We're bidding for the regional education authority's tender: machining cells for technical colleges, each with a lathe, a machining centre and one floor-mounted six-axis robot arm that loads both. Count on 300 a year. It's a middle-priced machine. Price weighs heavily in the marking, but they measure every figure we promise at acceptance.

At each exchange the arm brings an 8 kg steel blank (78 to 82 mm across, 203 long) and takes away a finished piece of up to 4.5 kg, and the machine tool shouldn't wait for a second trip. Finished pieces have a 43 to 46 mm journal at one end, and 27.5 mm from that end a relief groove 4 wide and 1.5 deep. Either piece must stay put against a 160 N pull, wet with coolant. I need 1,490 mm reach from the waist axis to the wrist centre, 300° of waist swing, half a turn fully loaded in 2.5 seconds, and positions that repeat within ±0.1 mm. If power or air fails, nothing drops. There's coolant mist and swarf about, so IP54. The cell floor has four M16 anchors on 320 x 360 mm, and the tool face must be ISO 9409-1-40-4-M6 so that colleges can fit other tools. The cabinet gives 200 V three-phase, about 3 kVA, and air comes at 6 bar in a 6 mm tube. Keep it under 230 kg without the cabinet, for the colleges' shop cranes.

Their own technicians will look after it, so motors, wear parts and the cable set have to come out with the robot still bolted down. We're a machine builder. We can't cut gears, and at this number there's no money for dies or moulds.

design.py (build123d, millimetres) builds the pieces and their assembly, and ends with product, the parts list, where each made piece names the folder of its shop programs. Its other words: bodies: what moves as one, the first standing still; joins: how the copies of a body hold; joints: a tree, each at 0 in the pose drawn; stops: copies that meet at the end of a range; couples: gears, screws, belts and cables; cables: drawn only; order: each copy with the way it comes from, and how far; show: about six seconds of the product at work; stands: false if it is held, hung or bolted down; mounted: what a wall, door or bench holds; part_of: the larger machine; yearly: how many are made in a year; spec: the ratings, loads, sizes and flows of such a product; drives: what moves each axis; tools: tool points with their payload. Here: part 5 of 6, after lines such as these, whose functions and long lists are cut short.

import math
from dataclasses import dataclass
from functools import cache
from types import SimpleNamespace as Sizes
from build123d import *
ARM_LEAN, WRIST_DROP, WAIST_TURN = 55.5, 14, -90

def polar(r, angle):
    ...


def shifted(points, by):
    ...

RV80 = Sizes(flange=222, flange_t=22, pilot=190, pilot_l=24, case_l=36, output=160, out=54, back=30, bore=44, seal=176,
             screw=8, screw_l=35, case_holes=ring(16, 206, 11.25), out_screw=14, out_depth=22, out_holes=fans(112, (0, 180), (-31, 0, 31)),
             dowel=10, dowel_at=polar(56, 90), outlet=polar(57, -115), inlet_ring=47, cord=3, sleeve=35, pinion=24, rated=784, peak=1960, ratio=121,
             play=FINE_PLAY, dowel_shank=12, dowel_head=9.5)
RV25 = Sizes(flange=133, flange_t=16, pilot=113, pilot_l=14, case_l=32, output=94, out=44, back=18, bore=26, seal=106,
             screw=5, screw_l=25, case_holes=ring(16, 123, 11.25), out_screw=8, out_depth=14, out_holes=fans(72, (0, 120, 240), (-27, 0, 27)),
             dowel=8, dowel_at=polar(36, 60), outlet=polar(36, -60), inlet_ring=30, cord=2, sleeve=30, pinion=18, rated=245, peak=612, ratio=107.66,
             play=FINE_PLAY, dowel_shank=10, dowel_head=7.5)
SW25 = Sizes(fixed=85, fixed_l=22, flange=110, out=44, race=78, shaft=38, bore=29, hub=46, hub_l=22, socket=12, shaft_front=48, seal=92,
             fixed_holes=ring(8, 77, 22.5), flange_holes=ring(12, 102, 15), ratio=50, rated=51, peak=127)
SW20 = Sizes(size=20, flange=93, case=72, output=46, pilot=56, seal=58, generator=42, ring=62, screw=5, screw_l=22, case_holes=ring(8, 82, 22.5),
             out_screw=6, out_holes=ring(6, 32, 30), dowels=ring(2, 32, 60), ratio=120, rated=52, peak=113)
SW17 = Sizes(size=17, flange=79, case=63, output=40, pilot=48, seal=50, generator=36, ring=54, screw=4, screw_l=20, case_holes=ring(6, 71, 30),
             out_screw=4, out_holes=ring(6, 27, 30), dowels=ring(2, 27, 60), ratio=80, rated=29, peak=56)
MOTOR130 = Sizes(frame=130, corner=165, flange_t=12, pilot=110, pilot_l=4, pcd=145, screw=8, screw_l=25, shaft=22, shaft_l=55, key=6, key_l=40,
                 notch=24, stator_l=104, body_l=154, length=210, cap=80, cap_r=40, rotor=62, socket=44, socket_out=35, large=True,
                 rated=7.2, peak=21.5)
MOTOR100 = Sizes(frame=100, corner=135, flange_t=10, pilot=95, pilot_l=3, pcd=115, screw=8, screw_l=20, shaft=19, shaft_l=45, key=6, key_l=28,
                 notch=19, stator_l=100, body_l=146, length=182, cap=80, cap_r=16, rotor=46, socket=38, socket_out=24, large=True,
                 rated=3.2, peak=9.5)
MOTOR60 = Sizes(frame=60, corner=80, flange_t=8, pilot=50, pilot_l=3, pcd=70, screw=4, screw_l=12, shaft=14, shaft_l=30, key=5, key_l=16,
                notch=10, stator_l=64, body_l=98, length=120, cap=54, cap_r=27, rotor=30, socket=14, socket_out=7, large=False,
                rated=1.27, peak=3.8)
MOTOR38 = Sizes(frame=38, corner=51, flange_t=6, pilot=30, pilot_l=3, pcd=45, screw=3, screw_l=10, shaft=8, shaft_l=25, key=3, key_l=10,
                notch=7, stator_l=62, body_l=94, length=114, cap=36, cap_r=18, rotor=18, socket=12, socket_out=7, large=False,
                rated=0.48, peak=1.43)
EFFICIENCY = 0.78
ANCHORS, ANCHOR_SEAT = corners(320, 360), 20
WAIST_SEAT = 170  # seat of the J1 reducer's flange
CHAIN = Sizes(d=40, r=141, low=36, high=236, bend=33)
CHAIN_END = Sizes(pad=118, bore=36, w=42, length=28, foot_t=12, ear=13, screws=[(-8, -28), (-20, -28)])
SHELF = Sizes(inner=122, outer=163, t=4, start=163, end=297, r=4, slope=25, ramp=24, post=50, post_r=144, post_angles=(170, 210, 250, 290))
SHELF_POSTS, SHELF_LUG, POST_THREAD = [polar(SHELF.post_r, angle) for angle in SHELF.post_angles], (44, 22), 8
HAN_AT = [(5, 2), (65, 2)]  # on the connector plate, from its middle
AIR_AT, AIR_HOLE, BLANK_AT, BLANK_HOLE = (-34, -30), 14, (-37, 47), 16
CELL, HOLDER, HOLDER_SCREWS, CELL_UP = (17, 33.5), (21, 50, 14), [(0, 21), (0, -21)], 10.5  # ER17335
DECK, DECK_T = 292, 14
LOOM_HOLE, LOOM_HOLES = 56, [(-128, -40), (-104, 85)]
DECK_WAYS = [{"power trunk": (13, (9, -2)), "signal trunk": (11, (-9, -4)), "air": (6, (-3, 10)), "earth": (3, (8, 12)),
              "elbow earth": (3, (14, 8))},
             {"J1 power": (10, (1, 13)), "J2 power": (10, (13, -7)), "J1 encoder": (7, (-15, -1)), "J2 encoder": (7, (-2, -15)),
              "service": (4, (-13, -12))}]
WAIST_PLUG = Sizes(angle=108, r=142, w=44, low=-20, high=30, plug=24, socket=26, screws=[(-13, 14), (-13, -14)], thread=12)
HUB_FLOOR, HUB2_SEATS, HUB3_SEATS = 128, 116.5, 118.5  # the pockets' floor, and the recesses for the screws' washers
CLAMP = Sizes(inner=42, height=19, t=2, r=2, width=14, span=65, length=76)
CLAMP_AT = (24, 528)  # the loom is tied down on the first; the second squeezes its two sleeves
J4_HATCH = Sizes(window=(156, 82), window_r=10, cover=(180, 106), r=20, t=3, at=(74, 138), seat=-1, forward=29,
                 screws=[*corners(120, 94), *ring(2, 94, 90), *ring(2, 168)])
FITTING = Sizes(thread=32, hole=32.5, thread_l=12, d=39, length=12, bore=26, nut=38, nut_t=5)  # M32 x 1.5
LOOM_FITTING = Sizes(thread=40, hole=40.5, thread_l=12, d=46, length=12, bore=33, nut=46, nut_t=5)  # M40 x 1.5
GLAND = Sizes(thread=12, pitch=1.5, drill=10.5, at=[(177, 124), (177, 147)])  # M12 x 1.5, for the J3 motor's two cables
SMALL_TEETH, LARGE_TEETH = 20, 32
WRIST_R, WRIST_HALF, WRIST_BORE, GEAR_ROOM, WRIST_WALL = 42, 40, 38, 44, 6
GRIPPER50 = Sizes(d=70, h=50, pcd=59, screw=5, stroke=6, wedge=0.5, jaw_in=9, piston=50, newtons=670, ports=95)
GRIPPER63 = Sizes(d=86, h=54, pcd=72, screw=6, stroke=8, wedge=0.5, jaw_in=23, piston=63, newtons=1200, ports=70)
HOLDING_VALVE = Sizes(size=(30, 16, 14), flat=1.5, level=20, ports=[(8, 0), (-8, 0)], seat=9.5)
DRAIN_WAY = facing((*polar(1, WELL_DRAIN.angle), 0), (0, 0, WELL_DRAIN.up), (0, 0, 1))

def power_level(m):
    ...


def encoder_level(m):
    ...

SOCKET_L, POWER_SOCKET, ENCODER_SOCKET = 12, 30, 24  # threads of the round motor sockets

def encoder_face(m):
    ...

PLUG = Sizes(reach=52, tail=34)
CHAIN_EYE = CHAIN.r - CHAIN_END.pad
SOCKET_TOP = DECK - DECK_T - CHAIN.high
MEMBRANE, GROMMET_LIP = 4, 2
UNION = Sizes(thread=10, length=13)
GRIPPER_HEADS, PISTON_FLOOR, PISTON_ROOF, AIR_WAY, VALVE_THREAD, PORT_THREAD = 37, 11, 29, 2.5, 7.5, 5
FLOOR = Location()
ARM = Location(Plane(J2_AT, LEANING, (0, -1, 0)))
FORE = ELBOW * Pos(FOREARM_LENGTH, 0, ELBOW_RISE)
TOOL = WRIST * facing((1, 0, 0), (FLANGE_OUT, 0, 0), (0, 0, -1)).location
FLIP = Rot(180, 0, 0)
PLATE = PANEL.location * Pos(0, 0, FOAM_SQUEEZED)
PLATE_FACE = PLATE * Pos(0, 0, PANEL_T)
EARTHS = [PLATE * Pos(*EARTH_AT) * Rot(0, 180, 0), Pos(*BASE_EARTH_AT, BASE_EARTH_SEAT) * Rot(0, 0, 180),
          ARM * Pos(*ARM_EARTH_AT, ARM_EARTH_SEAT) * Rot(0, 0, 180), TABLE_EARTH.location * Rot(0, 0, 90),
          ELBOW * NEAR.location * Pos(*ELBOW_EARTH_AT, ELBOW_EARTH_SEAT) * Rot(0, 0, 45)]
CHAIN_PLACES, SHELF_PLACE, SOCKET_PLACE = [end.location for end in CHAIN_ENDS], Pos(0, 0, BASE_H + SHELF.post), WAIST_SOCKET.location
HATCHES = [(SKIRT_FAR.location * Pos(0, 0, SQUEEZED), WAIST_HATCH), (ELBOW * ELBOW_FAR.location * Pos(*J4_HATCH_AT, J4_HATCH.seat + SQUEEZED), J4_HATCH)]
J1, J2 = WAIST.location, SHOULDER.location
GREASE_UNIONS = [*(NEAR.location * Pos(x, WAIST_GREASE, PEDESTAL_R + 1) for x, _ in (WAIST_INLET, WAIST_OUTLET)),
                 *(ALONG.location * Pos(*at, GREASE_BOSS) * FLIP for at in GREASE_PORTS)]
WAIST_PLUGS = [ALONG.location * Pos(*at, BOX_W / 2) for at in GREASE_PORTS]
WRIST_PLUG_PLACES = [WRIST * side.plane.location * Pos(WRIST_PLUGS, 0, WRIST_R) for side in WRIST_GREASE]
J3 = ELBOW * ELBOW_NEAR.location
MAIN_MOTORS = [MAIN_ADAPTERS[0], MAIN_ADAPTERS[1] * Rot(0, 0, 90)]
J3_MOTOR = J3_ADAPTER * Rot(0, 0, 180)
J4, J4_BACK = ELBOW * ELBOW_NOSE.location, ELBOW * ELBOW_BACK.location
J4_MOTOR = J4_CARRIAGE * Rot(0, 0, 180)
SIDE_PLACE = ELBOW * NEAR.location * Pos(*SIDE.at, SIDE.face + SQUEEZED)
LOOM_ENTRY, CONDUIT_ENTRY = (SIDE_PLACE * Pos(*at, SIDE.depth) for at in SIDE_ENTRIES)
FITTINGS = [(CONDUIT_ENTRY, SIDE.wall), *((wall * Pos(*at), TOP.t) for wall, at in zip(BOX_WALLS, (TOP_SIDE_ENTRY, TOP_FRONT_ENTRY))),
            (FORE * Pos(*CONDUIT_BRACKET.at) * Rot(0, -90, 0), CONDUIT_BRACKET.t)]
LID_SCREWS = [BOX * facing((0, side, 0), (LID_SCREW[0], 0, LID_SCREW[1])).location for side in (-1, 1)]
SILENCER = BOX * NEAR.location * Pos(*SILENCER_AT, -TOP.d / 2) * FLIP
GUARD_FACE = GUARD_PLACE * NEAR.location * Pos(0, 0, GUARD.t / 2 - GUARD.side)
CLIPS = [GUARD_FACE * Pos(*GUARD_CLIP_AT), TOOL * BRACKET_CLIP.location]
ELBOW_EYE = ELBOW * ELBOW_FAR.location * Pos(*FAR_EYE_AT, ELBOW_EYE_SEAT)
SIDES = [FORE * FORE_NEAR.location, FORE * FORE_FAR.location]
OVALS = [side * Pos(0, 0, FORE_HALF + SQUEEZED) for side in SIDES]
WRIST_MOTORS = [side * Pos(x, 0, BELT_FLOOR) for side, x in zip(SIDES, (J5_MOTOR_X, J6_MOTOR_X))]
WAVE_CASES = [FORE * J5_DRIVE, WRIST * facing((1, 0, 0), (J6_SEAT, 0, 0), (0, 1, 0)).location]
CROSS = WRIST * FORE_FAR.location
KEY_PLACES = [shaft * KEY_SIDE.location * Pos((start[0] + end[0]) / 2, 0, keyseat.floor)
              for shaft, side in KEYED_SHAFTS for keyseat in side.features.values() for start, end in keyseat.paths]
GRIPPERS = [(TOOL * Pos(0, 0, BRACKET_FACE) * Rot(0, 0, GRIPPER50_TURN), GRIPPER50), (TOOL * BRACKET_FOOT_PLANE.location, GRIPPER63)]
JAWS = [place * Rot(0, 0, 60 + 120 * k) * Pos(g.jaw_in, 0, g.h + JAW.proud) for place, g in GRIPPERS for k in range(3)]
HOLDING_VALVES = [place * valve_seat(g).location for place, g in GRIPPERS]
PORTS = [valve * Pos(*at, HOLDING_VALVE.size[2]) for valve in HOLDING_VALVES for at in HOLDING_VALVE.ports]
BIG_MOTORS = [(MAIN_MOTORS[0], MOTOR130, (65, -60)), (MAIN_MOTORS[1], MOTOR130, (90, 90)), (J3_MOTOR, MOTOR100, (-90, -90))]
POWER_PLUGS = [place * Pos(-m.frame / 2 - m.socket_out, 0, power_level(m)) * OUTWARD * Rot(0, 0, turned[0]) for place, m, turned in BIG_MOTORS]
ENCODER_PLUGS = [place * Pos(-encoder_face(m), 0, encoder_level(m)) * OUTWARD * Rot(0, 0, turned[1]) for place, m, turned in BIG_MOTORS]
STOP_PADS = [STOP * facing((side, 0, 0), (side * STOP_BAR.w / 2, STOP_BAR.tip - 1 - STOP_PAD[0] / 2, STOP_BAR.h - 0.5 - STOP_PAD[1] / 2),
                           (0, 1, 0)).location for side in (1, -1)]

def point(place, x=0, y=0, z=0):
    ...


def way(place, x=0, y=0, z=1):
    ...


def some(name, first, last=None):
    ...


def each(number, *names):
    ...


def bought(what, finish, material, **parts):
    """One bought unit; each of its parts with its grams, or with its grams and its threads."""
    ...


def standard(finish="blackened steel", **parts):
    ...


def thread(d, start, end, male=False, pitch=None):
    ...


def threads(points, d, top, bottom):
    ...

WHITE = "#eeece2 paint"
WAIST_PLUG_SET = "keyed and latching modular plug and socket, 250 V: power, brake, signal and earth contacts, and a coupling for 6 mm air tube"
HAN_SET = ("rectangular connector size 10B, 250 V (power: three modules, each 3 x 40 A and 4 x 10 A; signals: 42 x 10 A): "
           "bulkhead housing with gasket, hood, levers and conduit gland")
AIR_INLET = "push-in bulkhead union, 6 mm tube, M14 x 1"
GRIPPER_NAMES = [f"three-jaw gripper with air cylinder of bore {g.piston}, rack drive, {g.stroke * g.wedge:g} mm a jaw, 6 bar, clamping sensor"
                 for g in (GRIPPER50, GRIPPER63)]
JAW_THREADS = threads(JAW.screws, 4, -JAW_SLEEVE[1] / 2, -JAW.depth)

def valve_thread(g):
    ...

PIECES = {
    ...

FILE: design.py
    **standard("black rubber", Main_O_ring="ORING 185x3", Elbow_adapter_ring="ORING 97x2", Elbow_reducer_ring="ORING 110x2",
               Main_inlet_ring="ORING 47x2", Elbow_inlet_ring="ORING 30x2", Outlet_ring="ORING 8x2", Motor_O_ring="ORING 112x2",
               Cap_ring="ORING 54x2", Large_cap_ring="ORING 62x2", Nose_ring="ORING 40x2", Trunnion_ring="ORING 41x2", Valve_ring="ORING 4x1.5"),
    **bought("bonded sealing washer M8, 8.7 x 14 x 1", "zinc steel", "steel", Adapter_screw_seal=0.6),
    **bought("bonded sealing washer M6, 6.7 x 10 x 1", "zinc steel", "steel", Input_screw_seal=0.3, Output_screw_seal=0.3),
    **bought("bonded sealing washer M5, 5.7 x 9 x 1", "zinc steel", "steel", Box_screw_seal=0.2, Socket_screw_seal=0.2),
    **bought("spacer sleeve 5.3 x 10 x 2", "zinc steel", "steel", Spacer=0.9),
    **bought("spacer sleeve 3.3 x 5 x 2", "nickel", "brass", Small_spacer=0.2),
    **bought(HAN_SET, "#77787a paint", "aluminium A380", Connector_housing=150, Connector_hood=210),
    **bought(HAN_SET, "zinc steel", "steel", Connector_levers=40),
    **bought(HAN_SET, "black plastic", "PA6", Connector_gland=45),
    **bought(AIR_INLET, "nickel", "brass", Air_inlet=(25, [thread(AIR_HOLE, (0, 0, 0), (0, 0, -16), True, 1)])),
    **bought(AIR_INLET, "#1c2f8f plastic", "acetal (POM)", Air_inlet_collar=1),
    **bought("lock nut M14 x 1", "nickel", "brass", **{name: (4, [thread(AIR_HOLE, (0, 0, 0), (0, 0, 4), pitch=1)])
                                                       for name in ("Air inlet nut", "Silencer nut")}),
    **bought("bulkhead exhaust silencer, 6 mm tube, M14 x 1", "brass", "brass", Silencer=(24, [thread(AIR_HOLE, (0, 0, 0), (0, 0, -16), True, 1)])),
    **bought("blanking grommet for a 16 mm hole", "black rubber", "rubber EPDM", Blanking_plug=2),
    **{name: {"bought": f"slit membrane grommet for a 56 mm hole, for {len(ways)} lines of {', '.join(str(d) for d, _ in ways.values())} mm",
              "finish": "black rubber", "material": "rubber EPDM", "grams": 20}
       for name, ways in zip(("Deck grommet", "Motor lead grommet"), DECK_WAYS)},
    **bought("slit sealing insert for an M32 fitting, 4 x 4 mm and 2 x 3 mm", "black rubber", "rubber NBR", Sealing_insert=7),
    **bought("slit sealing insert for an M40 fitting, 13, 11, 6 and 3 mm", "black rubber", "rubber NBR", Loom_insert=10),
    **bought("edge bush for a 17 mm bore", "black plastic", "PA6", Tube_bush=1),
    **bought("cable clip for 14 mm", "black plastic", "PA6", Cable_clip=2),
    **bought("split end bracket with strain relief, for a circular energy chain of 40 mm", "black plastic", "PA6-GF30", Chain_end=24, Chain_end_cap=12),
    **bought(WAIST_PLUG_SET, "grey plastic", "PA6-GF30", Waist_plug=70,
             Waist_socket=(80, threads(WAIST_PLUG.screws, 5, SOCKET_TOP, SOCKET_TOP - WAIST_PLUG.thread))),
    **bought(f"hexagon stand-off M4 x {SHELF.post}, male and female", "zinc steel", "steel",
             Shelf_post=(16, [thread(4, (0, 0, 0), (0, 0, -POST_THREAD), True), *threads([(0, 0)], 4, SHELF.post, SHELF.post - POST_THREAD)])),
    **bought("union M8 for a 6 mm grease hose", "brass", "brass", Grease_union=(8, [thread(8, (0, 0, 0), (0, 0, -UNION.thread), True)])),
    **bought("centring sleeve 6 x 4", "steel", "steel", Jaw_sleeve=0.5),
    **bought("ring terminal M5 for the earth wire", "tin", "copper", Earth_lug=1),
    **bought("serrated lock washer M5", "zinc steel", "steel", Earth_washer=0.4),
    **bought("holder for one 2/3 A cell, with spring contacts and leads", "black plastic", "PA6", Cell_holder=(9, threads(HOLDER_SCREWS, 3, 0, 10))),
    **bought("primary lithium cell ER17335, 3.6 V 2.1 Ah, for the encoders", "#5a2a82 plastic", "steel", Cell=18),
    **bought("angled round motor plug, 250 V 23 A, keyed", "black paint", "aluminium",
             Power_plug=(120, [thread(POWER_SOCKET, (0, 0, 0), (0, 0, SOCKET_L + 0.5), pitch=1.5)])),
    **bought("angled round encoder plug, keyed", "black paint", "aluminium",
             Encoder_plug=(85, [thread(ENCODER_SOCKET, (0, 0, 0), (0, 0, SOCKET_L + 0.5), pitch=1.5)])),
    **bought("round cable plug, 4 poles, with its cap", "#22382a plastic", "PA6", Service_plug=12),
    **bought("cable gland M12 x 1.5, for 3 to 7 mm", "black plastic", "PA6",
             Motor_cable_gland=(5, [thread(GLAND.thread, (0, 0, 0), (0, 0, -8), True, GLAND.pitch)])),
    **bought("block of keyed harness plugs, 250 V 16 A", "grey plastic", "PA6", Plug_block=45),
    **bought("feed-through block of four keyed plugs, 250 V 10 A", "grey plastic", "PA6", Wrist_plug_block=25),
    **bought("conduit fitting M40 x 1.5, with its sealing ring", "black plastic", "PA6",
             Loom_fitting=(26, [thread(LOOM_FITTING.thread, (0, 0, 0), (0, 0, -LOOM_FITTING.thread_l), True, 1.5)])),
    **bought("lock nut M40 x 1.5", "black plastic", "PA6",
             Loom_nut=(6, [thread(LOOM_FITTING.thread, (0, 0, 0), (0, 0, LOOM_FITTING.nut_t), pitch=1.5)])),
    **bought("conduit fitting M32 x 1.5, with its sealing ring", "black plastic", "PA6",
             Conduit_fitting=(18, [thread(FITTING.thread, (0, 0, 0), (0, 0, -FITTING.thread_l), True, 1.5)])),
    **bought("lock nut M32 x 1.5", "black plastic", "PA6", Conduit_nut=(4, [thread(FITTING.thread, (0, 0, 0), (0, 0, FITTING.nut_t), pitch=1.5)])),
    **bought("manifold with two 5/2 valves, each with two coils of 24 V 1 W and a detent, and a pressure switch", "aluminium", "aluminium",
             Gripper_valves=320),
    **bought("pressure-holding valve: two pilot check valves on the gripper's ports, with a push button to vent them", "black plastic", "aluminium",
             Holding_valve=(20, threads(HOLDING_VALVE.ports, 5, HOLDING_VALVE.size[2], HOLDING_VALVE.size[2] - PORT_THREAD))),
    **bought("eye bolt DIN 580 M12", WHITE, "steel", Eye_bolt=(170, [thread(12, (0, 0, 0), (0, 0, -20), True)])),
    **bought(GRIPPER_NAMES[0], "aluminium", "aluminium", Front_gripper=(390, valve_thread(GRIPPER50)), Front_piston=70),
    **bought(GRIPPER_NAMES[0], "steel", "steel", Front_jaw=(35, JAW_THREADS)),
    **bought(GRIPPER_NAMES[1], "aluminium", "aluminium", Lower_gripper=(740, valve_thread(GRIPPER63)), Lower_piston=140),
    **bought(GRIPPER_NAMES[1], "steel", "steel", Lower_jaw=(35, JAW_THREADS)),
    **bought("push-in fitting M5 with captive gasket, 4 mm tube", "brass", "brass", Port_fitting=(5, [thread(5, (0, 0, 0), (0, 0, -4), True)])),
    "Anchor bolt": {"bought": "floor anchor bolt M16 with hexagon head", "finish": "zinc steel", "material": "steel", "grams": 70, "hosted": True,
                    "threads": [thread(16, (0, 0, 0), (0, 0, -ANCHOR_SEAT), True)]},
    # Every screw and set screw goes in with thread locker, and the plugs and unions with thread sealant; earth screws go in dry, on bare metal.
    # The reducers' screws are of class 12.9, and their washers hardened.
    **standard(WHITE, Panel_screw="ISO7380 M5x12", Battery_screw="ISO7380 M3x8", Lid_screw="ISO7380 M4x6", Side_cover_screw="ISO4762 M5x16",
               Oval_cover_screw="ISO4762 M4x12", Shoulder_carrier_screw="ISO4762 M14x45", Shoulder_carrier_washer="ISO7089 M14",
               Elbow_carrier_screw="ISO4762 M8x35", Elbow_carrier_washer="ISO7089 M8", Stop_block_screw="ISO4762 M10x50",
               Hatch_screw="ISO7380 M4x12"),
    **standard("zinc steel", Connector_screw="ISO4762 M4x8", Earth_screw="ISO7380 M5x10", Plate_earth_screw="ISO7380 M5x6",
               Board_screw="ISO7380 M3x6", Clamp_screw="ISO4762 M5x10", Chain_screw="ISO4762 M5x20", Grease_plug="ISO4026 M8x8",
               Access_plug="ISO4026 M6x8", Elbow_cover_screw="ISO4762 M5x16", Box_screw="ISO4762 M5x20", Valve_screw="ISO4762 M4x20",
               Clinch_nut="CLINCH M4", Battery_board_post="STANDOFF M3x25", Tool_board_post="STANDOFF M3x10", Plug_block_screw="ISO4762 M4x30",
               Guard_screw="ISO4762 M4x10", Clip_screw="ISO4762 M4x10", Finger_screw="ISO4762 M4x16", Holding_valve_screw="ISO4762 M4x16",
               Conduit_bracket_screw="ISO4762 M5x12", Shelf_screw="ISO10642 M4x10", Socket_screw="ISO4762 M5x25", Wrist_block_screw="ISO4762 M4x12"),
    **standard(Main_adapter_screw="ISO4762 M8x25", Main_case_screw="ISO4762 M8x35", Waist_carrier_screw="ISO4762 M14x40",
               Main_motor_screw="ISO4762 M8x25", Elbow_case_screw="ISO4762 M5x25", Elbow_adapter_screw="ISO4762 M6x25",
               Elbow_motor_screw="ISO4762 M8x20", Generator_set_screw="ISO4026 M4x4", Motor_pulley_set_screw="ISO4026 M3x4",
               Forearm_ring_screw="ISO4762 M4x20", Forearm_flange_screw="ISO4762 M4x30", J4_plate_screw="ISO4762 M5x20",
               J4_motor_screw="ISO4762 M4x12", J4_tension_screw="ISO4762 M5x16", J4_tension_washer="ISO7089 M5",
               J4_pulley_set_screw="ISO4026 M3x6", Set_screw="ISO4026 M3x6", Motor_plate_screw="ISO4762 M4x12",
               Wrist_motor_screw="ISO4762 M3x10", Wrist_case_screw="ISO4762 M5x22", Wrist_output_screw="ISO4762 M6x16",
               Flange_case_screw="ISO4762 M4x20", Flange_screw="ISO4762 M4x12", Shaft_end_screw="ISO7380 M4x8", Shaft_end_washer="ISO7089 M4",
               Trunnion_screw="ISO4762 M4x35", Bracket_screw="ISO4762 M6x12", Front_gripper_screw="ISO4762 M5x45",
               Lower_gripper_screw="ISO4762 M6x45", Input_gear_screw="ISO4762 M6x25"),
    **standard("steel", J4_plate_dowel="ISO2338 5x16", Tool_dowel="ISO2338 6x12", Stop_dowel="ISO2338 12x30", Gripper_dowel="ISO2338 4x8"),
    **bought("diamond locating pin, hardened and ground, shank 10 r6 x 12, head 9.97 x 9.5", "steel", "steel", Main_carrier_dowel=11),
    **bought("diamond locating pin, hardened and ground, shank 8 r6 x 10, head 7.97 x 7.5", "steel", "steel", Elbow_carrier_dowel=6),
    **bought("diamond locating pin, hardened and ground, shank 4 r6 x 4, head 3.97 x 4", "steel", "steel", Output_dowel=0.6, Gripper_diamond_pin=0.6),
}


def motor_case(name, k):
    return each(k, f"{name} stator", f"{name} brake", f"{name} encoder")


def whole_motor(name, k):
    return [*motor_case(name, k), f"{name} rotor-{k}"]


def cycloid_fixed(name, k):
    return [*each(k, f"{name} reducer case", f"{name} reducer seal"), *some(f"{name} reducer bearing", 2 * k - 1, 2 * k)]


WAVE_NAMES, CAP_NAMES, CAP_RINGS = ("Wrist", "Flange"), each(1, "Large bearing cap", "Bearing cap"), each(1, "Large cap ring", "Cap ring")
GENERATOR_NAMES, OUTPUT_NAMES = ([f"{name} {part}-1" for name in WAVE_NAMES] for part in ("wave generator", "reducer output"))


def wave_fixed(k):
    return [f"{WAVE_NAMES[k - 1]} reducer {part}-1" for part in ("case", "bearing", "seal")]


def wave_input(k):
    return [GENERATOR_NAMES[k - 1], *each(k, "Input shaft", "Input bearing inner", "Small bearing inner", "Shaft end washer", "Shaft end screw"),
            f"Gear spacer-{k + 2}", *some("Key", 2 * k + 1, 2 * k + 2)]


def cap_parts(k):
    return [CAP_NAMES[k - 1], CAP_RINGS[k - 1], *each(k, "Wrist input seal", "Input bearing outer")]


def earth_parts(k):
    return [*each(k, "Earth washer", "Earth lug"), f"Earth screw-{k - 1}" if k > 1 else "Plate earth screw-1"]


def hatch_parts(k, name):
    return [*each(1, f"{name} hatch gasket", f"{name} hatch"), *some("Hatch screw", 8 * k - 7, 8 * k)]


HOLLOW_WAVE_TURNING = each(1, "Forearm reducer flange", "Forearm reducer bearing", "Forearm reducer seal")
HANDS = ("front", "lower")
JAW_NAMES = some("Front jaw", 1, 3) + some("Lower jaw", 1, 3)
JAW_JOINTS = [name.lower().replace("-", " ") for name in JAW_NAMES]
JAW_GRIPPERS = [g for _, g in GRIPPERS for _ in range(3)]
ARM_RINGS = ["Main inlet ring-2", "Elbow inlet ring-1", *some("Outlet ring", 2, 3)]
GROMMETS = each(1, "Deck grommet", "Motor lead grommet")
FINGER_NAMES = some("Finger", 1, 3) + some("Lower finger", 1, 3)
GRIPPER_PINS = some("Gripper dowel", 1, 2) + some("Gripper diamond pin", 1, 2)
BODIES = {
    "base": ["Base-1"],
    "turntable": ["Turntable-1", "Drain tube-1", *each(2, "Chain end", "Chain end cap"), *some("Chain screw", 3, 4), *some("Eye bolt", 1, 2), *GROMMETS,
                  *each(1, "Waist plug", "Waist socket"), *some("Socket screw", 1, 2), *some("Socket screw seal", 1, 2), *hatch_parts(1, "Waist"),
                  *some("Main adapter", 1, 2), *some("Main input seal", 1, 2), *some("Motor O ring", 1, 2),
                  *some("Main O ring", 1, 4), *some("Main adapter screw", 1, 16), *some("Adapter screw seal", 1, 16),
                  *cycloid_fixed("Main", 1), *cycloid_fixed("Main", 2), *some("Main case screw", 1, 32), *motor_case("Main motor", 1),
                  *motor_case("Main motor", 2), *some("Main motor screw", 1, 8), *some("Power plug", 1, 2), *some("Encoder plug", 1, 2),
                  "Service plug-1", *earth_parts(4)],
    "lower arm": ["Lower arm-1", "Main reducer carrier-2", "Main carrier dowel-2", *some("Shoulder carrier screw", 1, 6), *some("Grease plug", 3, 6),
                  *some("Loom clamp", 1, 2), *some("Clamp screw", 1, 4), "Elbow reducer carrier-1", "Elbow carrier dowel-1",
                  *some("Elbow carrier screw", 1, 9), *ARM_RINGS, *some("Shoulder carrier washer", 1, 6), *some("Elbow carrier washer", 1, 9),
                  *earth_parts(3)],
    "elbow": [*each(1, "Elbow housing", "Elbow adapter", "Elbow adapter ring", "Elbow reducer ring", "Elbow input seal", "Plug block",
                    "Forearm reducer ring", "J4 plate", "J4 bearing outer", "J4 belt", "Rear gasket", "Rear cover", "Side gasket", "Side cover",
                    "Top box", "Gripper valves", "Tool board", "Lid gasket", "Top lid", "Silencer", "Silencer nut", "Shaft guard", "Cable clip",
                    "Clip screw", "Access plug", "J4 motor plate", "Wrist plug block", "Loom fitting", "Loom nut", "Loom insert"),
              *some("Wrist block screw", 1, 2), *hatch_parts(2, "J4"), *earth_parts(5),
              "Eye bolt-3", *some("Guard screw", 1, 2), *some("J4 tension screw", 1, 2), *some("J4 tension washer", 1, 2),
              *cycloid_fixed("Elbow", 1), *some("Elbow case screw", 1, 16), *some("Elbow adapter screw", 1, 8), *motor_case("Elbow motor", 1),
              *some("Elbow motor screw", 1, 4), *each(3, "Power plug", "Encoder plug"), *some("Motor cable gland", 1, 2),
              *some("Plug block screw", 1, 2), *some("Forearm ring screw", 1, 8), *some("J4 plate screw", 1, 4), *some("J4 plate dowel", 1, 2),
              *motor_case("J4 motor", 1), *some("J4 motor screw", 1, 4), *some("Elbow cover screw", 1, 4), *some("Side cover screw", 1, 4),
              *some("Conduit fitting", 1, 3), *some("Conduit nut", 1, 3), *some("Box foot", 1, 4), *some("Box screw", 1, 4),
              *some("Box screw seal", 1, 4), *some("Clinch nut", 1, 7), *some("Valve screw", 1, 2), *some("Tool board post", 1, 4),
              *some("Board screw", 5, 8), *some("Lid screw", 1, 2)],
    "forearm": [*each(1, "Forearm", "Cable tube", "J5 belt", "J6 belt", "Support bearing outer", "Tube bush", "Tube bearing inner",
                      "Sealing insert"), *HOLLOW_WAVE_TURNING,
                *some("Forearm flange screw", 1, 12), *some("Motor plate", 1, 2), *some("Motor plate screw", 1, 8), *motor_case("Wrist motor", 1),
                *motor_case("Wrist motor", 2), *some("Wrist motor screw", 1, 8), *some("Oval gasket", 1, 2), *some("Oval cover", 1, 2),
                *some("Oval cover screw", 1, 12), *wave_fixed(1), *cap_parts(1),
                *some("Wrist case screw", 1, 8), "Conduit bracket-1", *some("Conduit bracket screw", 1, 2), *some("Spacer", 7, 8),
                *each(4, "Conduit fitting", "Conduit nut")],
    "wrist": [*each(1, "Wrist body", "Wrist reducer output", "Small bearing outer", "Trunnion", "Trunnion ring", "Support bearing inner", "Nose ring"),
              *some("Wrist output screw", 1, 6), *some("Output screw seal", 1, 6), "Output dowel-1", *some("Trunnion screw", 1, 4),
              *wave_fixed(2), *cap_parts(2), "Wrist input seal-3", *some("Cross bearing outer", 1, 2), *some("Flange case screw", 1, 6),
              *some("Grease plug", 7, 8)],
    "tool": [*each(1, "Tool flange", "Tool dowel", "Gripper bracket", "Front gripper", "Lower gripper", "Flange reducer output"),
             *each(2, "Small bearing outer", "Cable clip", "Clip screw", "Output dowel"), *some("Flange screw", 1, 6),
             *some("Bracket screw", 1, 4), *some("Front gripper screw", 1, 3), *some("Lower gripper screw", 1, 3), *GRIPPER_PINS,
             *some("Holding valve", 1, 2), *some("Holding valve screw", 1, 2), *some("Port fitting", 1, 4), *some("Valve ring", 1, 4)],
    "J1 rotor": each(1, "Main motor rotor", "Main input gear", "Input gear screw", "Input screw seal"),
    "J2 rotor": each(2, "Main motor rotor", "Main input gear", "Input gear screw", "Input screw seal"),
    "J3 rotor": [*each(1, "Elbow motor rotor", "Elbow input gear"), *each(3, "Input gear screw", "Input screw seal")],
    "J4 input": [*each(1, "J4 shaft", "Forearm wave generator", "Generator set screw", "J4 bearing inner", "J4 pulley", "J4 pulley set screw",
                       "Tube bearing outer"), *some("Key", 1, 2)],
    "J4 rotor": each(1, "J4 motor rotor", "J4 motor pulley", "Motor pulley set screw"),
    "J5 input": [*wave_input(1), *each(3, "Wrist pulley", "Set screw")],
    "J5 rotor": each(1, "Wrist motor rotor", "Wrist pulley", "Set screw"),
    "J6 input": [*wave_input(2), *each(2, "Mitre gear", "Gear spacer"), "Set screw-6"],
    "J6 cross shaft": [*each(1, "Cross shaft", "Mitre gear", "Gear spacer"), *some("Cross bearing inner", 1, 2), "Wrist pulley-4",
                       *some("Set screw", 4, 5), *some("Key", 7, 8)],
    "J6 rotor": each(2, "Wrist motor rotor", "Wrist pulley", "Set screw"),
    "front gripper": ["Front piston-1"],
    "lower gripper": ["Lower piston-1"],
    **{joint: [jaw, finger_name, *some("Finger screw", 2 * k - 1, 2 * k), *some("Jaw sleeve", 2 * k - 1, 2 * k)]
       for k, (joint, jaw, finger_name) in enumerate(zip(JAW_JOINTS, JAW_NAMES, FINGER_NAMES), 1)},
}


def hinge(name, on, place, limits=None, posed=0, moves=None):
    """About the place's z. The limits count from the robot's zero, and posed is where it stands."""
    return {"name": name, "type": "hinge", "on": on, "moves": moves or name, "at": point(place), "axis": way(place),
            **({"range": [v - posed for v in limits]} if limits else {})}


ABOUT_Y = Rot(-90, 0, 0)
# The ranges are the robot's own, kept by the controller's safety-rated limits; J1, whose harness would tear, has a hard stop beyond.
# With this tool fitted, the controller holds J5 within 105 degrees and J6 within half a turn each way, which the tool's tubes have slack for.
# While the lower gripper holds a piece, J5 stays within 95 degrees, so that the piece clears the forearm.
JOINTS = [
    hinge("J1", "base", Pos(0, 0, WAIST_SEAT), (-170, 170), WAIST_TURN, "turntable"),
    hinge("J2", "turntable", J2 * FLIP, (-85, 155), -ARM_LEAN, "lower arm"),
    hinge("J3", "lower arm", J3 * FLIP, (-145, 70), ARM_LEAN, "elbow"),
    hinge("J4", "elbow", J4 * Pos(0, 0, SW25.fixed_l), (-180, 180), 0, "forearm"),
    hinge("J5", "forearm", FORE * ABOUT_Y, (-130, 130), WRIST_DROP, "wrist"),
    hinge("J6", "wrist", WAVE_CASES[1], (-360, 360), 0, "tool"),
    hinge("J1 rotor", "turntable", MAIN_MOTORS[0]), hinge("J2 rotor", "turntable", MAIN_MOTORS[1]), hinge("J3 rotor", "elbow", J3_MOTOR),
    hinge("J4 input", "elbow", J4), hinge("J4 rotor", "elbow", J4_MOTOR * FLIP),
    hinge("J5 input", "forearm", WAVE_CASES[0]), hinge("J5 rotor", "forearm", WRIST_MOTORS[0] * FLIP),
    hinge("J6 input", "wrist", WAVE_CASES[1]), hinge("J6 cross shaft", "wrist", CROSS * Pos(0, 0, WRIST_HALF)),
    hinge("J6 rotor", "forearm", WRIST_MOTORS[1]),
    *({"name": f"{name} gripper", "type": "slide", "on": "tool", "moves": f"{name} gripper", "at": point(place, 0, 0, g.h / 2),
       "axis": way(place, 0, 0, -1), "range": [0, g.stroke]}
      for name, (place, g) in zip(HANDS, GRIPPERS)),
    *({"name": name, "type": "slide", "on": "tool", "moves": name, "at": point(place, 10, 0, -10), "axis": way(place, 1, 0, 0),
       "range": [0, g.stroke * g.wedge]}
      for name, place, g in zip(JAW_JOINTS, JAWS, JAW_GRIPPERS)),
]
COUPLES = [
    {"follows": "J1 rotor", "drive": "J1", "ratio": RV80.ratio, "between": each(1, "Main input gear", "Main reducer carrier"), "unit": True},
    {"follows": "J2 rotor", "drive": "J2", "ratio": -RV80.ratio, "between": each(2, "Main input gear", "Main reducer carrier"), "unit": True},
    {"follows": "J3 rotor", "drive": "J3", "ratio": RV25.ratio, "between": each(1, "Elbow input gear", "Elbow reducer carrier"), "unit": True},
    {"follows": "J4 input", "drive": "J4", "ratio": -SW25.ratio, "between": each(1, "Forearm wave generator", "Forearm reducer flange"),
     "unit": True},
    {"follows": "J4 rotor", "drive": "J4 input", "between": each(1, "J4 motor pulley", "J4 pulley"), "belt": "J4 belt-1"},
    {"follows": "J5 input", "drive": "J5", "ratio": -SW20.ratio, "between": [GENERATOR_NAMES[0], OUTPUT_NAMES[0]], "unit": True},
    {"follows": "J5 rotor", "drive": "J5 input", "between": ["Wrist pulley-1", "Wrist pulley-3"], "belt": "J5 belt-1"},
    {"follows": "J6 input", "drive": "J6", "ratio": -SW17.ratio, "between": [GENERATOR_NAMES[1], OUTPUT_NAMES[1]], "unit": True},
    {"follows": "J6 cross shaft", "drive": "J6 input", "ratio": -1, "between": some("Mitre gear", 1, 2)},
    {"follows": "J6 rotor", "drive": "J6 cross shaft", "between": ["Wrist pulley-2", "Wrist pulley-4"], "belt": "J6 belt-1"},
    *({"follows": joint, "drive": f"{HANDS[k // 3]} gripper", "ratio": JAW_GRIPPERS[k].wedge,
       "between": [JAW_NAMES[k], f"{HANDS[k // 3].title()} piston-1"], "unit": True} for k, joint in enumerate(JAW_JOINTS)),
]


def drive(joint, name, k, m, ratio, rated, peak, speed):
    """The lesser of what the motor gives through its gearing and what the reducer bears."""
    return {"joint": joint, "by": each(k, f"{name} stator", f"{name} rotor"), "rated": min(rated, round(m.rated * ratio * EFFICIENCY)),
            "peak": min(peak, round(m.peak * ratio * EFFICIENCY)), "speed": speed, "brake": True}


DRIVES = [
    drive("J1", "Main motor", 1, MOTOR130, RV80.ratio, RV80.rated, RV80.peak, 140),
    drive("J2", "Main motor", 2, MOTOR130, RV80.ratio, RV80.rated, RV80.peak, 148),
    drive("J3", "Elbow motor", 1, MOTOR100, RV25.ratio, RV25.rated, RV25.peak, 170),
    drive("J4", "J4 motor", 1, MOTOR60, SW25.ratio * LARGE_TEETH / SMALL_TEETH, SW25.rated, SW25.peak, 450),
    drive("J5", "Wrist motor", 1, MOTOR38, SW20.ratio, SW20.rated, SW20.peak, 300),
    {**drive("J6", "Wrist motor", 2, MOTOR38, SW17.ratio, SW17.rated, SW17.peak, 450), "with": "J5"},
    *({"joint": f"{name} gripper", "by": each(1, f"{name.title()} gripper", f"{name.title()} piston"), "rated": g.newtons, "peak": g.newtons,
       "speed": 60, "brake": False}
      for name, (_, g) in zip(HANDS, GRIPPERS)),
]


def joined(how, host, *guests):
    return [[guest, host, how] for guest in guests]


JOINS = [
    *joined("press", "Base-1", "Main carrier dowel-1", *some("Stop dowel", 1, 2)), *joined("glue", "Base-1", "Waist seal-1"),
    *joined("press", "Lower arm-1", "Main carrier dowel-2", "Elbow carrier dowel-1"),
    *joined("press", "Elbow housing-1", *some("J4 plate dowel", 1, 2)), *joined("press", "Wrist body-1", "Output dowel-1"),
    *joined("press", "Tool flange-1", "Tool dowel-1", "Output dowel-2"), *joined("press", "Gripper bracket-1", *GRIPPER_PINS),
    *joined("press", "Connector plate-1", *some("Battery board post", 1, 4)), *joined("snap", "Connector plate-1", "Blanking plug-1"),
    *joined("press", "Top box-1", *some("Clinch nut", 1, 4), *some("Tool board post", 1, 4)),
    *joined("press", "Shaft guard-1", *some("Clinch nut", 5, 7)), *joined("glue", "Stop bar-1", *some("Stop pad", 1, 2)),
    *([f"Main input seal-{k}", f"Main adapter-{k}", "press"] for k in (1, 2)),
    *([f"Wrist input seal-{k}", host, "press"] for k, host in enumerate((*CAP_NAMES, "Trunnion-1"), 1)),
    *joined("press", "Elbow adapter-1", "Elbow input seal-1"), *joined("snap", "Cell holder-1", "Cell-1"),
    *joined("glue", "Forearm-1", "Cable tube-1"), *joined("press", "Cable tube-1", "Tube bush-1"), *joined("glue", "Top lid-1", "Lid gasket-1"),
    *joined("snap", "Air inlet-1", "Air inlet collar-1"), *joined("press", "Conduit fitting-4", "Sealing insert-1"),
    *joined("press", "Loom fitting-1", "Loom insert-1"),
    *joined("snap", "Turntable-1", *GROMMETS), *joined("glue", "Turntable-1", "Drain tube-1"),
    *joined("press", "J4 shaft-1", "J4 bearing inner-1"), *joined("press", "J4 pulley-1", "Tube bearing outer-1"),
    *joined("press", "Trunnion-1", "Support bearing inner-1"), *joined("press", "Cross shaft-1", *some("Cross bearing inner", 1, 2)),
    *([f"Input bearing inner-{k}", f"Input shaft-{k}", "press"] for k in (1, 2)),
]


def put(names, place=FLOOR, travel=60, toward=(0, 0, 1)):
    """A step of the order: the copies come along the place's z, or another of its directions."""
    return {"put": [names] if isinstance(names, str) else names, "from": way(place, *toward), "travel": travel}


def group(name, first, *steps):
    return {"group": name, "steps": [{"put": [first] if isinstance(first, str) else first}, *steps]}


def wound(*names):
    """A belt is endless: it is laid over its pulleys with the motor slid in, which is then drawn back and screwed tight"""
    return {"put": list(names), "in_place": "wound"}


def bearing(name, k):
    return each(k, f"{name} outer", f"{name} inner")


BACKWARD, SIDEWAYS = (0, 0, -1), (1, 0, 0)

def main_drive(k, place):
    return [
        group(f"adapter {k}", f"Main adapter-{k}", put(f"Main input seal-{k}", place, 20), put(f"Main O ring-{k}", place, 20, BACKWARD),
              put(f"Motor O ring-{k}", place, 20, BACKWARD)),
        put(f"@adapter {k}", place, 120), put(some("Adapter screw seal", 8 * k - 7, 8 * k), place, 120),
        put(some("Main adapter screw", 8 * k - 7, 8 * k), place, 120),
        group(f"reducer {k}", [*cycloid_fixed("Main", k), f"Main reducer carrier-{k}"], put(f"Main O ring-{k + 2}", place, 50, BACKWARD)),
        put(f"@reducer {k}", place, 120), put(some("Main case screw", 16 * k - 15, 16 * k), place, 80),
    ]


def geared_motor(name, k, number):
    place = BIG_MOTORS[number - 1][0]
    return group(f"motor {number}", whole_motor(f"{name} motor", k), put(f"{name} input gear-{k}", place, 60),
                 put(f"Input screw seal-{number}", place, 150), put(f"Input gear screw-{number}", place, 170))


def main_motor_steps(k):
    return [geared_motor("Main", k, k), put(f"@motor {k}", MAIN_MOTORS[k - 1], 420, BACKWARD),
            put(some("Main motor screw", 4 * k - 3, 4 * k), MAIN_MOTORS[k - 1], 400, BACKWARD), *plug_steps(k)]


def plug_steps(k):
    return [put(f"Power plug-{k}", POWER_PLUGS[k - 1], 20), put(f"Encoder plug-{k}", ENCODER_PLUGS[k - 1], 20)]


def key_step(k):
    return put(f"Key-{k}", KEY_PLACES[k - 1], 10)


def input_steps(k):
    """The shaft takes its bearings and the wave generator on the bench, and then slides into its cap."""
    place = WAVE_CASES[k - 1]
    return [put(f"Wrist input seal-{k}", place, 10, BACKWARD), put(CAP_RINGS[k - 1], place, 10),
            group(f"input shaft {k}", f"Input shaft-{k}", put(bearing("Input bearing", k), place, 30, BACKWARD), key_step(2 * k + 2),
                  put(GENERATOR_NAMES[k - 1], place, 25), put(f"Gear spacer-{k + 2}", place, 15), put(bearing("Small bearing", k), place, 15),
                  put(f"Shaft end washer-{k}", place, 10), put(f"Shaft end screw-{k}", place, 15)),
            put(f"@input shaft {k}", place, 40)]


def wave_unit(k):
    return [*wave_fixed(k), OUTPUT_NAMES[k - 1]]


def earth_steps(k, travel):
    return [put(name, EARTHS[k - 1], travel) for name in earth_parts(k)]


def hatch_steps(k, name):
    (gasket, cover, *screws), place = hatch_parts(k, name), HATCHES[k - 1][0]
    return [put(gasket, place, 10), put(cover, place, 10), put(screws, place, 20)]


def harness_steps():
    """The chain is drawn in by the connector box, with the robot whole; its far end is plugged in and screwed on through the hatch."""
    return [{"put": ["Waist plug-1"], "path": [way(SOCKET_PLACE, 10, 0, 0), [0, 80, 0]]},
            put(each(2, "Chain end", "Chain end cap"), CHAIN_PLACES[1], 80), put(some("Chain screw", 3, 4), CHAIN_PLACES[1], 80),
            {"put": each(1, "Chain end", "Chain end cap"), "path": [[0, -3, 0], [0, 0, 15], [0, -180, 0]]},
            put(some("Chain screw", 1, 2), CHAIN_PLACES[0], 180), *hatch_steps(1, "Waist")]


def wrist_motor_steps(k):
    place = WRIST_MOTORS[k - 1]
    return [group(f"wrist motor {k}", whole_motor("Wrist motor", k), put(f"Motor plate-{k}", place, 40),
                  put(some("Wrist motor screw", 4 * k - 3, 4 * k), place, 110, BACKWARD),
                  put(f"Wrist pulley-{k}", place, 30), put(f"Set screw-{k}", place, 20, SIDEWAYS)),
            put(f"@wrist motor {k}", place, 130), put(some("Motor plate screw", 4 * k - 3, 4 * k), place, 40)]


def fitting_steps(k):
    return [put(f"Conduit fitting-{k}", FITTINGS[k - 1][0], 20), put(f"Conduit nut-{k}", FITTINGS[k - 1][0], 15, BACKWARD)]


def gripper_steps(k, name):
    place = GRIPPERS[k - 1][0]
    return [put(each(k, "Gripper dowel", "Gripper diamond pin"), place, 10),
            put([*each(1, f"{name} gripper", f"{name} piston"), *JAW_NAMES[3 * k - 3:3 * k]], place, 40),
            put(some(f"{name} gripper screw", 1, 3), place, 70),
            group(f"valve {k}", f"Holding valve-{k}", put(some("Valve ring", 2 * k - 1, 2 * k), HOLDING_VALVES[k - 1], 5, BACKWARD)),
            put(f"@valve {k}", HOLDING_VALVES[k - 1], 10),
            put(f"Holding valve screw-{k}", HOLDING_VALVES[k - 1], 25), put(some("Port fitting", 2 * k - 1, 2 * k), PORTS[2 * k - 1], 10),
            put(some("Jaw sleeve", 6 * k - 5, 6 * k), place, 10), put(FINGER_NAMES[3 * k - 3:3 * k], place, 20),
            put(some("Finger screw", 6 * k - 5, 6 * k), place, 65)]


ORDER = [
    {"put": ["Base-1"]},
    put(each(1, "Main carrier dowel", "Main inlet ring", "Outlet ring", "Waist seal"), travel=70), put(some("Grease union", 1, 2), PLATE, 210),
    put(some("Grease union", 3, 4), GREASE_UNIONS[2], 20), put(some("Grease plug", 1, 2), WAIST_PLUGS[0], 15),
    *earth_steps(2, 140), put(some("Shelf post", 1, 4), travel=20), put("Chain shelf-1", travel=20), put(some("Shelf screw", 1, 4), travel=20),
    group("turntable", "Turntable-1", put([*some("Eye bolt", 1, 2), *GROMMETS], travel=30), put("Drain tube-1", DRAIN_WAY.location, 100),
          put("Waist socket-1", travel=130, toward=BACKWARD), put(some("Socket screw seal", 1, 2), travel=10),
          put(some("Socket screw", 1, 2), travel=35), *earth_steps(4, 90), *main_drive(1, J1), *main_drive(2, J2)),
    put("@turntable", travel=100), put(some("Waist carrier screw", 1, 6), J1, 150), put(some("Anchor bolt", 1, 4), travel=50),
    group("stop", "Stop bar-1", put("Stop pad-1", STOP_PADS[0], 10), put("Stop pad-2", STOP_PADS[1], 10)),
    put("@stop", PLATE, 120), put(some("Stop dowel", 1, 2), travel=20), put("Stop block-1", travel=40), put(some("Stop block screw", 1, 3), travel=70),
    *main_motor_steps(1), *main_motor_steps(2),
    group("lower arm", "Lower arm-1", put(["Main carrier dowel-2", "Elbow carrier dowel-1", *ARM_RINGS], ARM, 40, BACKWARD),
          put(some("Grease plug", 3, 6), ARM, 80), *earth_steps(3, 80)),
    put("@lower arm", ARM, 60), put(some("Shoulder carrier washer", 1, 6), ARM, 90), put(some("Shoulder carrier screw", 1, 6), ARM, 130),
    group("elbow", "Elbow housing-1",
          group("reducer 3", [*cycloid_fixed("Elbow", 1), "Elbow reducer carrier-1"], put("Elbow reducer ring-1", J3, 30, BACKWARD)),
          put("@reducer 3", J3, 80), put(some("Elbow case screw", 1, 16), J3, 70),
          group("elbow adapter", "Elbow adapter-1", put("Elbow input seal-1", J3, 20), put("Elbow adapter ring-1", J3, 15)),
          put("@elbow adapter", J3, 40, BACKWARD), put(some("Elbow adapter screw", 1, 8), J3, 40, BACKWARD),
          geared_motor("Elbow", 1, 3), put("@motor 3", J3, 200, BACKWARD), put(some("Elbow motor screw", 1, 4), J3, 200, BACKWARD), *plug_steps(3),
          put(some("Motor cable gland", 1, 2), J3, 20, BACKWARD), put(some("J4 plate dowel", 1, 2), J4_BACK, 50),
          put("Eye bolt-3", ELBOW_EYE, 30), *earth_steps(5, 30)),
    put("@elbow", J3, 40, BACKWARD), put(some("Elbow carrier washer", 1, 9), ARM, 60), put(some("Elbow carrier screw", 1, 9), ARM, 90),
    group("forearm", "Forearm-1",
          put("Cable tube-1", J4, 60, BACKWARD),
          group("wrist body", "Wrist body-1", put("Output dowel-1", SIDES[0], 20), put("Nose ring-1", TOOL, 10),
                put("Grease plug-7", WRIST_PLUG_PLACES[0], 15), put("Grease plug-8", WRIST_PLUG_PLACES[1], 15)),
          put("@wrist body", FORE, 110, SIDEWAYS),
          group("J5 input", CAP_NAMES[0], *input_steps(1), key_step(3), put("Wrist pulley-3", SIDES[0], 20),
                put("Set screw-3", WAVE_CASES[0], 20, SIDEWAYS)),
          put(wave_unit(1), SIDES[0], 60), put("@J5 input", SIDES[0], 60), put(some("Wrist case screw", 1, 8), SIDES[0], 40),
          put(some("Output screw seal", 1, 6), CROSS, 120), put(some("Wrist output screw", 1, 6), CROSS, 120),
          group("trunnion", "Trunnion-1", put(bearing("Support bearing", 1), CROSS, 30, BACKWARD), put("Trunnion ring-1", CROSS, 10, BACKWARD),
                put("Wrist input seal-3", CROSS, 20), group("cross shaft", "Cross shaft-1", put(bearing("Cross bearing", 2), CROSS, 25)),
                put("@cross shaft", CROSS, 70), put(bearing("Cross bearing", 1), CROSS, 25, BACKWARD), put("Gear spacer-1", CROSS, 20, BACKWARD),
                key_step(7), put("Mitre gear-1", CROSS, 20, BACKWARD), put("Set screw-5", CROSS, 20, SIDEWAYS),
                key_step(8), put("Wrist pulley-4", CROSS, 20), put("Set screw-4", CROSS, 20, SIDEWAYS)),
          put("@trunnion", CROSS, 80), put(some("Trunnion screw", 1, 4), CROSS, 60),
          group("J6 input", CAP_NAMES[1], *input_steps(2), put("Gear spacer-2", TOOL, 20, BACKWARD), key_step(5),
                put("Mitre gear-2", TOOL, 20, BACKWARD), put("Set screw-6", WAVE_CASES[1], 20, SIDEWAYS)),
          put("@J6 input", TOOL, 60), put(wave_unit(2), TOOL, 40), put(some("Flange case screw", 1, 6), TOOL, 50),
          group("flange", "Tool flange-1", put("Output dowel-2", TOOL, 15, BACKWARD), put("Tool dowel-1", TOOL, 15)),
          put("@flange", TOOL, 20), put(some("Flange screw", 1, 6), TOOL, 30),
          *wrist_motor_steps(1), *wrist_motor_steps(2), wound("J5 belt-1", "J6 belt-1"),
          group("J4 reducer", ["Forearm reducer ring-1", *HOLLOW_WAVE_TURNING, "Forearm wave generator-1"],
                group("J4 shaft", "J4 shaft-1", put(bearing("J4 bearing", 1), J4_BACK, 30), key_step(2)),
                put("@J4 shaft", J4, 20, BACKWARD), put("Generator set screw-1", J4, 15, SIDEWAYS)),
          put("@J4 reducer", J4, 340, BACKWARD), put(some("Forearm flange screw", 1, 12), J4, 60, BACKWARD)),
    put("@forearm", J4, 310), put(some("Forearm ring screw", 1, 8), J4_BACK, 290),
    group("guard", "Shaft guard-1", put(some("Clinch nut", 5, 7), GUARD_FACE, 10, BACKWARD), put("Cable clip-1", GUARD_FACE, 10),
          put("Clip screw-1", GUARD_FACE, 25)),
    {"put": ["@guard"], "path": [[0, -6, 0], [-240, 0, 0]]}, put(some("Guard screw", 1, 2), J3, 200),
    put("Plug block-1", J3, 90), put(some("Plug block screw", 1, 2), J3, 100),
    group("J4 plate", "J4 plate-1", put("Wrist plug block-1", J4_BACK, 20), put(some("Wrist block screw", 1, 2), J4_BACK, 30)),
    put("@J4 plate", J4_BACK, 60), put(some("J4 plate screw", 1, 4), J4_BACK, 50),
    group("J4 motor", whole_motor("J4 motor", 1), put("J4 motor plate-1", J4_BACK, 40), put(some("J4 motor screw", 1, 4), J4_BACK, 130, BACKWARD),
          put("J4 motor pulley-1", J4_BACK, 30), put("Motor pulley set screw-1", J4_MOTOR, 20, SIDEWAYS)),
    {"put": ["@J4 motor"], "path": [[J4_HATCH.forward, 0, 0], [0, 110, 0]]},
    put(some("J4 tension washer", 1, 2), J4_BACK, 45), put(some("J4 tension screw", 1, 2), J4_BACK, 50), *hatch_steps(2, "J4"), key_step(1),
    group("J4 pulley", "J4 pulley-1", put(bearing("Tube bearing", 1), J4_BACK, 15), put("J4 pulley set screw-1", J4, 15, SIDEWAYS)),
    put("@J4 pulley", J4_BACK, 30), put("Access plug-1", J3, 15, BACKWARD), put("Tube bush-1", J4_BACK, 15), wound("J4 belt-1"),
    put(some("Loom clamp", 1, 2), ARM, 70), put(some("Clamp screw", 1, 4), ARM, 80),
    put("Rear gasket-1", J4_BACK, 15), put("Rear cover-1", J4_BACK, 15), put(some("Elbow cover screw", 1, 4), J4_BACK, 45),
    group("side cover", "Side cover-1", put("Loom fitting-1", LOOM_ENTRY, 20), put("Loom nut-1", LOOM_ENTRY, 15, BACKWARD),
          put("Loom insert-1", LOOM_ENTRY, 15, BACKWARD), *fitting_steps(1)),
    put("Side gasket-1", SIDE_PLACE, 15), put("@side cover", SIDE_PLACE, 15), put(some("Side cover screw", 1, 4), SIDE_PLACE, 50),
    *(step for k in (1, 2) for step in (put(f"Oval gasket-{k}", OVALS[k - 1], 20), put(f"Oval cover-{k}", OVALS[k - 1], 20),
                                        put(some("Oval cover screw", 6 * k - 5, 6 * k), OVALS[k - 1], 30))),
    put(some("Box foot", 1, 4), travel=15),
    group("top box", "Top box-1", put(some("Clinch nut", 1, 2) + some("Tool board post", 1, 4), travel=15, toward=BACKWARD),
          put("Clinch nut-3", LID_SCREWS[0], 10, BACKWARD), put("Clinch nut-4", LID_SCREWS[1], 10, BACKWARD),
          put(["Gripper valves-1", "Tool board-1"], travel=130), put(some("Valve screw", 1, 2) + some("Board screw", 5, 8), travel=130),
          *fitting_steps(2), *fitting_steps(3), put("Silencer-1", SILENCER, 20), put("Silencer nut-1", SILENCER, 15, BACKWARD)),
    put("@top box", travel=20), put(some("Box screw seal", 1, 4), travel=130), put(some("Box screw", 1, 4), travel=140),
    group("lid", "Top lid-1", put("Lid gasket-1", travel=20, toward=BACKWARD)), put("@lid", travel=20), put("Lid screw-1", LID_SCREWS[0], 15),
    put("Lid screw-2", LID_SCREWS[1], 15),
    *harness_steps(),
    group("connector plate", "Connector plate-1", put(some("Battery board post", 1, 4), PLATE, 30), put("Battery board-1", PLATE, 10, BACKWARD),
          put(some("Board screw", 1, 4), PLATE, 15, BACKWARD), put(each(1, "Air inlet", "Air inlet collar"), PLATE, 25),
          put("Air inlet nut-1", PLATE, 20, BACKWARD), put("Blanking plug-1", PLATE, 10),
          *earth_steps(1, 10), put(some("Connector housing", 1, 2), PLATE, 20),
          put(some("Connector screw", 1, 8), PLATE, 45)),
    put("Panel gasket-1", PLATE, 10), put(some("Spacer", 1, 6), PLATE, 10), put("@connector plate", PLATE, 40),
    put(some("Panel screw", 1, 6), PLATE, 20),
    group("battery", "Battery cover-1", put("Cell holder-1", PLATE, 10, BACKWARD), put(some("Battery screw", 5, 6), PLATE, 15),
          put("Cell-1", PLATE, 20, BACKWARD)),
    put("Battery gasket-1", PLATE, 10), put(some("Small spacer", 1, 4), PLATE, 10), put("@battery", PLATE, 25),
    put(some("Battery screw", 1, 4), PLATE, 15),
    *(put(each(k, "Connector hood", "Connector levers", "Connector gland"), PLATE, 30) for k in (1, 2)),
    put("Gripper bracket-1", TOOL, 20), put(some("Bracket screw", 1, 4), TOOL, 90), *gripper_steps(1, "Front"), *gripper_steps(2, "Lower"),
    put("Cable clip-2", CLIPS[1], 10), put("Clip screw-2", CLIPS[1], 20),
    group("conduit end", "Conduit bracket-1", *fitting_steps(4), put("Sealing insert-1", FITTINGS[3][0], 15, BACKWARD)),
    put(some("Spacer", 7, 8), travel=10, toward=BACKWARD), put("@conduit end", travel=110, toward=BACKWARD),
    put(some("Conduit bracket screw", 1, 2), travel=20, toward=BACKWARD),
    put("Service plug-1", travel=30, toward=(-1, 0, 0)),
]


# ---------------------------------------------------------------- harness
def run(body, place, *points):
    return [(body, (place * Pos(*p)).position, None) for p in points]


def aimed(body, place, at, ahead):
    """A stop that the cable passes in a given direction."""
    return [(body, (place * Pos(*at)).position, Vector(way(place, *ahead)).normalized())]


def back(route):
    return [(body, at, ahead and -ahead) for body, at, ahead in route[::-1]]


def heading(route, k):
    before, here, after = route[max(k - 1, 0)][1], route[k][1], route[min(k + 1, len(route) - 1)][1]
    return route[k][2] or sum((step.normalized() for step in (here - before, after - here) if step.length), Vector()).normalized()


def beside(route, u, v, across=(0, 0, 1)):
    """The way of one cable of a bundle: u along "across", as that is carried round the bends, and v square to it."""
    moved, across = [], Vector(across)
    for k, (body, at, fixed) in enumerate(route):
        ahead = heading(route, k)
        across = (across - ahead * across.dot(ahead)).normalized()
        moved.append((body, at + across * u + ahead.cross(across) * v, fixed))
    return moved


def eased(route, *others):
    """Joins routes whose ends are aimed, each to the next by two even arcs."""
    for other in others:
        (body, start, leaving), (_, end, arriving) = route[-1], other[0]
        span, along = (end - start).length, (end - start).dot(leaving + arriving)
        reach = span**2 / (along + math.hypot(along, span * (leaving - arriving).length))
        first, second = start + leaving * reach, end - arriving * reach
        route = [*route, (body, (first + second) / 2, (second - first).normalized()), *other]
    return route


def cable(d, finish, *routes):
    route = [stop for part in routes for stop in part]
    return {"d": d, "finish": finish, "through": [[body, [round(v, 1) for v in at], [round(v, 3) for v in heading(route, k)]]
                                                  for k, (body, at, _) in enumerate(route)]}


def into(body, place, lead, axis=(0, 0, 1)):
    """The last straight run into a plug or port."""
    return run(body, place, Vector(axis) * lead) + aimed(body, place, (0, 0, 0), -Vector(axis))


def into_plug(body, place, lead=12):
    return into(body, place * Pos(PLUG.tail, 0, PLUG.reach), lead, (1, 0, 0))


def into_lug(body, k):
    return aimed(body, EARTHS[k - 1], (0, 14, 2.5), (0, -1, 0))


def sockets(body, place, m):
    """The ways into the power and the encoder socket of a small motor."""
    return [into(body, place * Pos(x, 0, z), 6, (-1, 0, 0))
            for x, z in ((-m.frame / 2 - m.socket_out, power_level(m)), (-encoder_face(m), encoder_level(m)))]


def round_the_waist(body, angle, r, z, way_round=1):
    return aimed(body, FLOOR, (*polar(r, angle), z), (*polar(way_round, angle + 90), 0))


CHAIN_BODIES = ("base", "turntable")


def in_chain_end(k, x, up=0, out=0):
    """So far along the fixed (0) or the moving (1) bracket; the lines run out of the first and into the second."""
    return aimed(CHAIN_BODIES[k], CHAIN_PLACES[k], (x, -up if k else up, CHAIN_EYE + out), (-1 if k else 1, 0, 0))


def in_chain(up=0, out=0):
    """Along the trough's floor, up in a U that rolls as the waist turns, and back under the deck, over the shelf.
    up and out: a line's place in the upper run."""
    floor, roof, r = CHAIN.low - up, CHAIN.high + up, CHAIN.r + out
    rise, bend = (roof - floor) / 2, []
    for body, a in (("base", 45), ("base", 90), ("turntable", 135)):
        ahead, along = polar(1, a), CHAIN.bend - math.degrees(rise * polar(1, a)[1] / CHAIN.r)
        bend += aimed(body, FLOOR, (*polar(r, along), floor + rise * (1 - ahead[0])), (*polar(ahead[0] * r / CHAIN.r, along - 90), ahead[1]))
    return [*in_chain_end(0, 0, up, out), *(stop for k in range(7, -1, -1) for stop in round_the_waist("base", CHAIN.bend + 28 * k, r, floor, -1)),
            *bend, *eased(round_the_waist("turntable", CHAIN.bend, r, roof), in_chain_end(1, 0, up, out))]


# Each line through the waist: its connector and contact on the plate, and its place in the chain (up, out).
POWER_IN, SIGNALS_IN = HAN_AT
WAIST_LINES = {
    "power trunk": (POWER_IN, (-3, -19), (8.5, -6)), "signal trunk": (SIGNALS_IN, (0, -19), (8.5, 6.5)), "air": (AIR_AT, (0, 0), (0, 0)),
    "earth": (POWER_IN, (11, -25), (15.5, 1)), "J1 power": (POWER_IN, (-6, 0), (-9, 5.5)), "J2 power": (POWER_IN, (3, 13), (-9, -5.5)),
    "J1 encoder": (SIGNALS_IN, (-7, -4), (-1.5, 13)), "J2 encoder": (SIGNALS_IN, (7, -4), (-1.5, -13)), "service": (SIGNALS_IN, (0, 8), (-15.5, 0)),
}
# Past the plug: where each leaves the socket (out, up), and its stops under the deck (angle, r, z). The trunks pass over the drain tube.
SOCKET_LINES = {
    "power trunk": ((-10, 7), [(145, 131, 243), (176, 127, 246)]), "signal trunk": ((3, 7), [(145, 145, 243), (178, 144, 246)]),
    "air": ((13, 7), [(145, 155, 245), (172, 146, 259)]), "earth": ((-19, 7), [(145, 121, 245), (178, 121, 262)]),
    "elbow earth": ((-19, 3), [(145, 117, 243), (181, 117, 260)]), "J1 power": ((5, 20), []), "J2 power": ((-14, 20), []),
    "J1 encoder": ((15, 20), []), "J2 encoder": ((-4, 16), []), "service": ((-4, 25), []),
}
BEHIND_PLATE, ON_DECK = PLATE_FACE * Pos(0, 0, -14), DECK + GROMMET_LIP
DECK_LINES = {name: (d, shifted([at], hole)[0]) for hole, ways in zip(LOOM_HOLES, DECK_WAYS) for name, (d, at) in ways.items()}
SWING, PLUG_INSET = 44, 4  # the lines come round to the fixed bracket on this radius; and enter the plug so far inside its middle


def from_deck(at):
    return aimed("turntable", FLOOR, (*at, ON_DECK), (0, 0, 1))


def from_socket(out, up):
    return aimed("turntable", SOCKET_PLACE, (-WAIST_PLUG.socket, out, up), (-1, 0, 0))


def past_socket(name, finish, *above):
    """From the waist socket up through its grommet in the deck."""
    (contact, under_deck), (d, at) = SOCKET_LINES[name], DECK_LINES[name]
    return cable(d, finish, eased(from_socket(*contact), *(round_the_waist("turntable", *stop) for stop in under_deck), from_deck(at)), *above)


def through_waist(name, finish, *above):
    """From the connector plate through the chain, whose end brackets grip it, to the waist plug; and on from the socket."""
    connector, contact, (up, out) = WAIST_LINES[name]
    start = aimed("base", BEHIND_PLATE, (*shifted([contact], connector)[0], 0), (0, 0, -1))
    swing = aimed("base", CHAIN_PLACES[0], (-CHAIN_END.length - SWING + out, up - 8, CHAIN_EYE + SWING), (0, 0.3, -1))
    return [cable(DECK_LINES[name][0], finish, eased(start, swing, in_chain_end(0, -CHAIN_END.length, up, out)), in_chain(up, out),
                  in_chain_end(1, -CHAIN_END.length, up, out), aimed("turntable", SOCKET_PLACE, (WAIST_PLUG.plug, out - PLUG_INSET, up), (-1, 0, 0))),
            past_socket(name, finish, *above)]


LOWER_LOOM = [*from_deck(LOOM_HOLES[0]),
              *run("turntable", FLOOR, (-123, -55, 323), (-109, -89, 337), (-92, -128, 332), (-66, -171, 319), (-39, -203, 291), (9, -235, 248),
                   (67, -248, 235)),
              *run("lower arm", FLOOR, (119, -245, 251), (155, -224, 300), (169, -195, 373), (161, -174, 437), (145, -162, 470))]
CHANNEL_STOPS, CHANNEL_LEVEL = (120, 230, 340, 440, CLAMP_AT[1]), HUB_FLOOR + CLAMP.height / 2
CHANNEL = run("lower arm", ARM, *((x, 0, CHANNEL_LEVEL) for x in CHANNEL_STOPS))
ENTRIES = list(zip(["elbow"] * 4 + ["forearm"], [LOOM_ENTRY, *(place for place, _ in FITTINGS)]))
INTO_FITTING = [aimed(body, place, (0, 0, FITTING.length), (0, 0, -1)) for body, place in ENTRIES]
OUT_OF_FITTING = [aimed(body, place, (0, 0, -FITTING.thread_l - 4), (0, 0, -1)) for body, place in ENTRIES]
UPPER_LOOM = [*run("lower arm", FLOOR, (-273, -142, 761), (-306, -166, 779), (-314, -211, 786), (-288, -251, 787), (-218, -267, 801)),
              *run("elbow", FLOOR, (-167, -255, 843), (-144, -236, 892), (-136, -209, 942), (-138, -184, 965)), *INTO_FITTING[0]]
SIDE_CONDUIT = [*back(INTO_FITTING[1]), *run("elbow", FLOOR, (-172, -186, 950), (-190, -205, 1018), (-204, -178, 1078), (-210, -140, 1102)),
                *INTO_FITTING[2]]
# It is 790 long
TOOL_CONDUIT = [*back(INTO_FITTING[3]), *run("elbow", FLOOR, (-61, -61, 1097), (-31, -85, 1078), (11, -186, 1044), (78, -199, 1051)),
                *run("forearm", FLOOR, (137, -128, 1077), (151, -48, 1085), (164, 8, 1074), (196, 71, 1054), (228, 100, 1036), (271, 114, 1015)),
                *INTO_FITTING[4]]
CHANNEL_TIE = run("lower arm", ARM * Pos(CLAMP_AT[1] - 24, 0, CHANNEL_LEVEL), (0, 0, 12), (0, 15, 11), (0, 22, 0), (0, 15, -8), (0, 0, -8), (0, -15, -8),
                  (0, -22, 0), (0, -15, 11), (0, 0, 12))
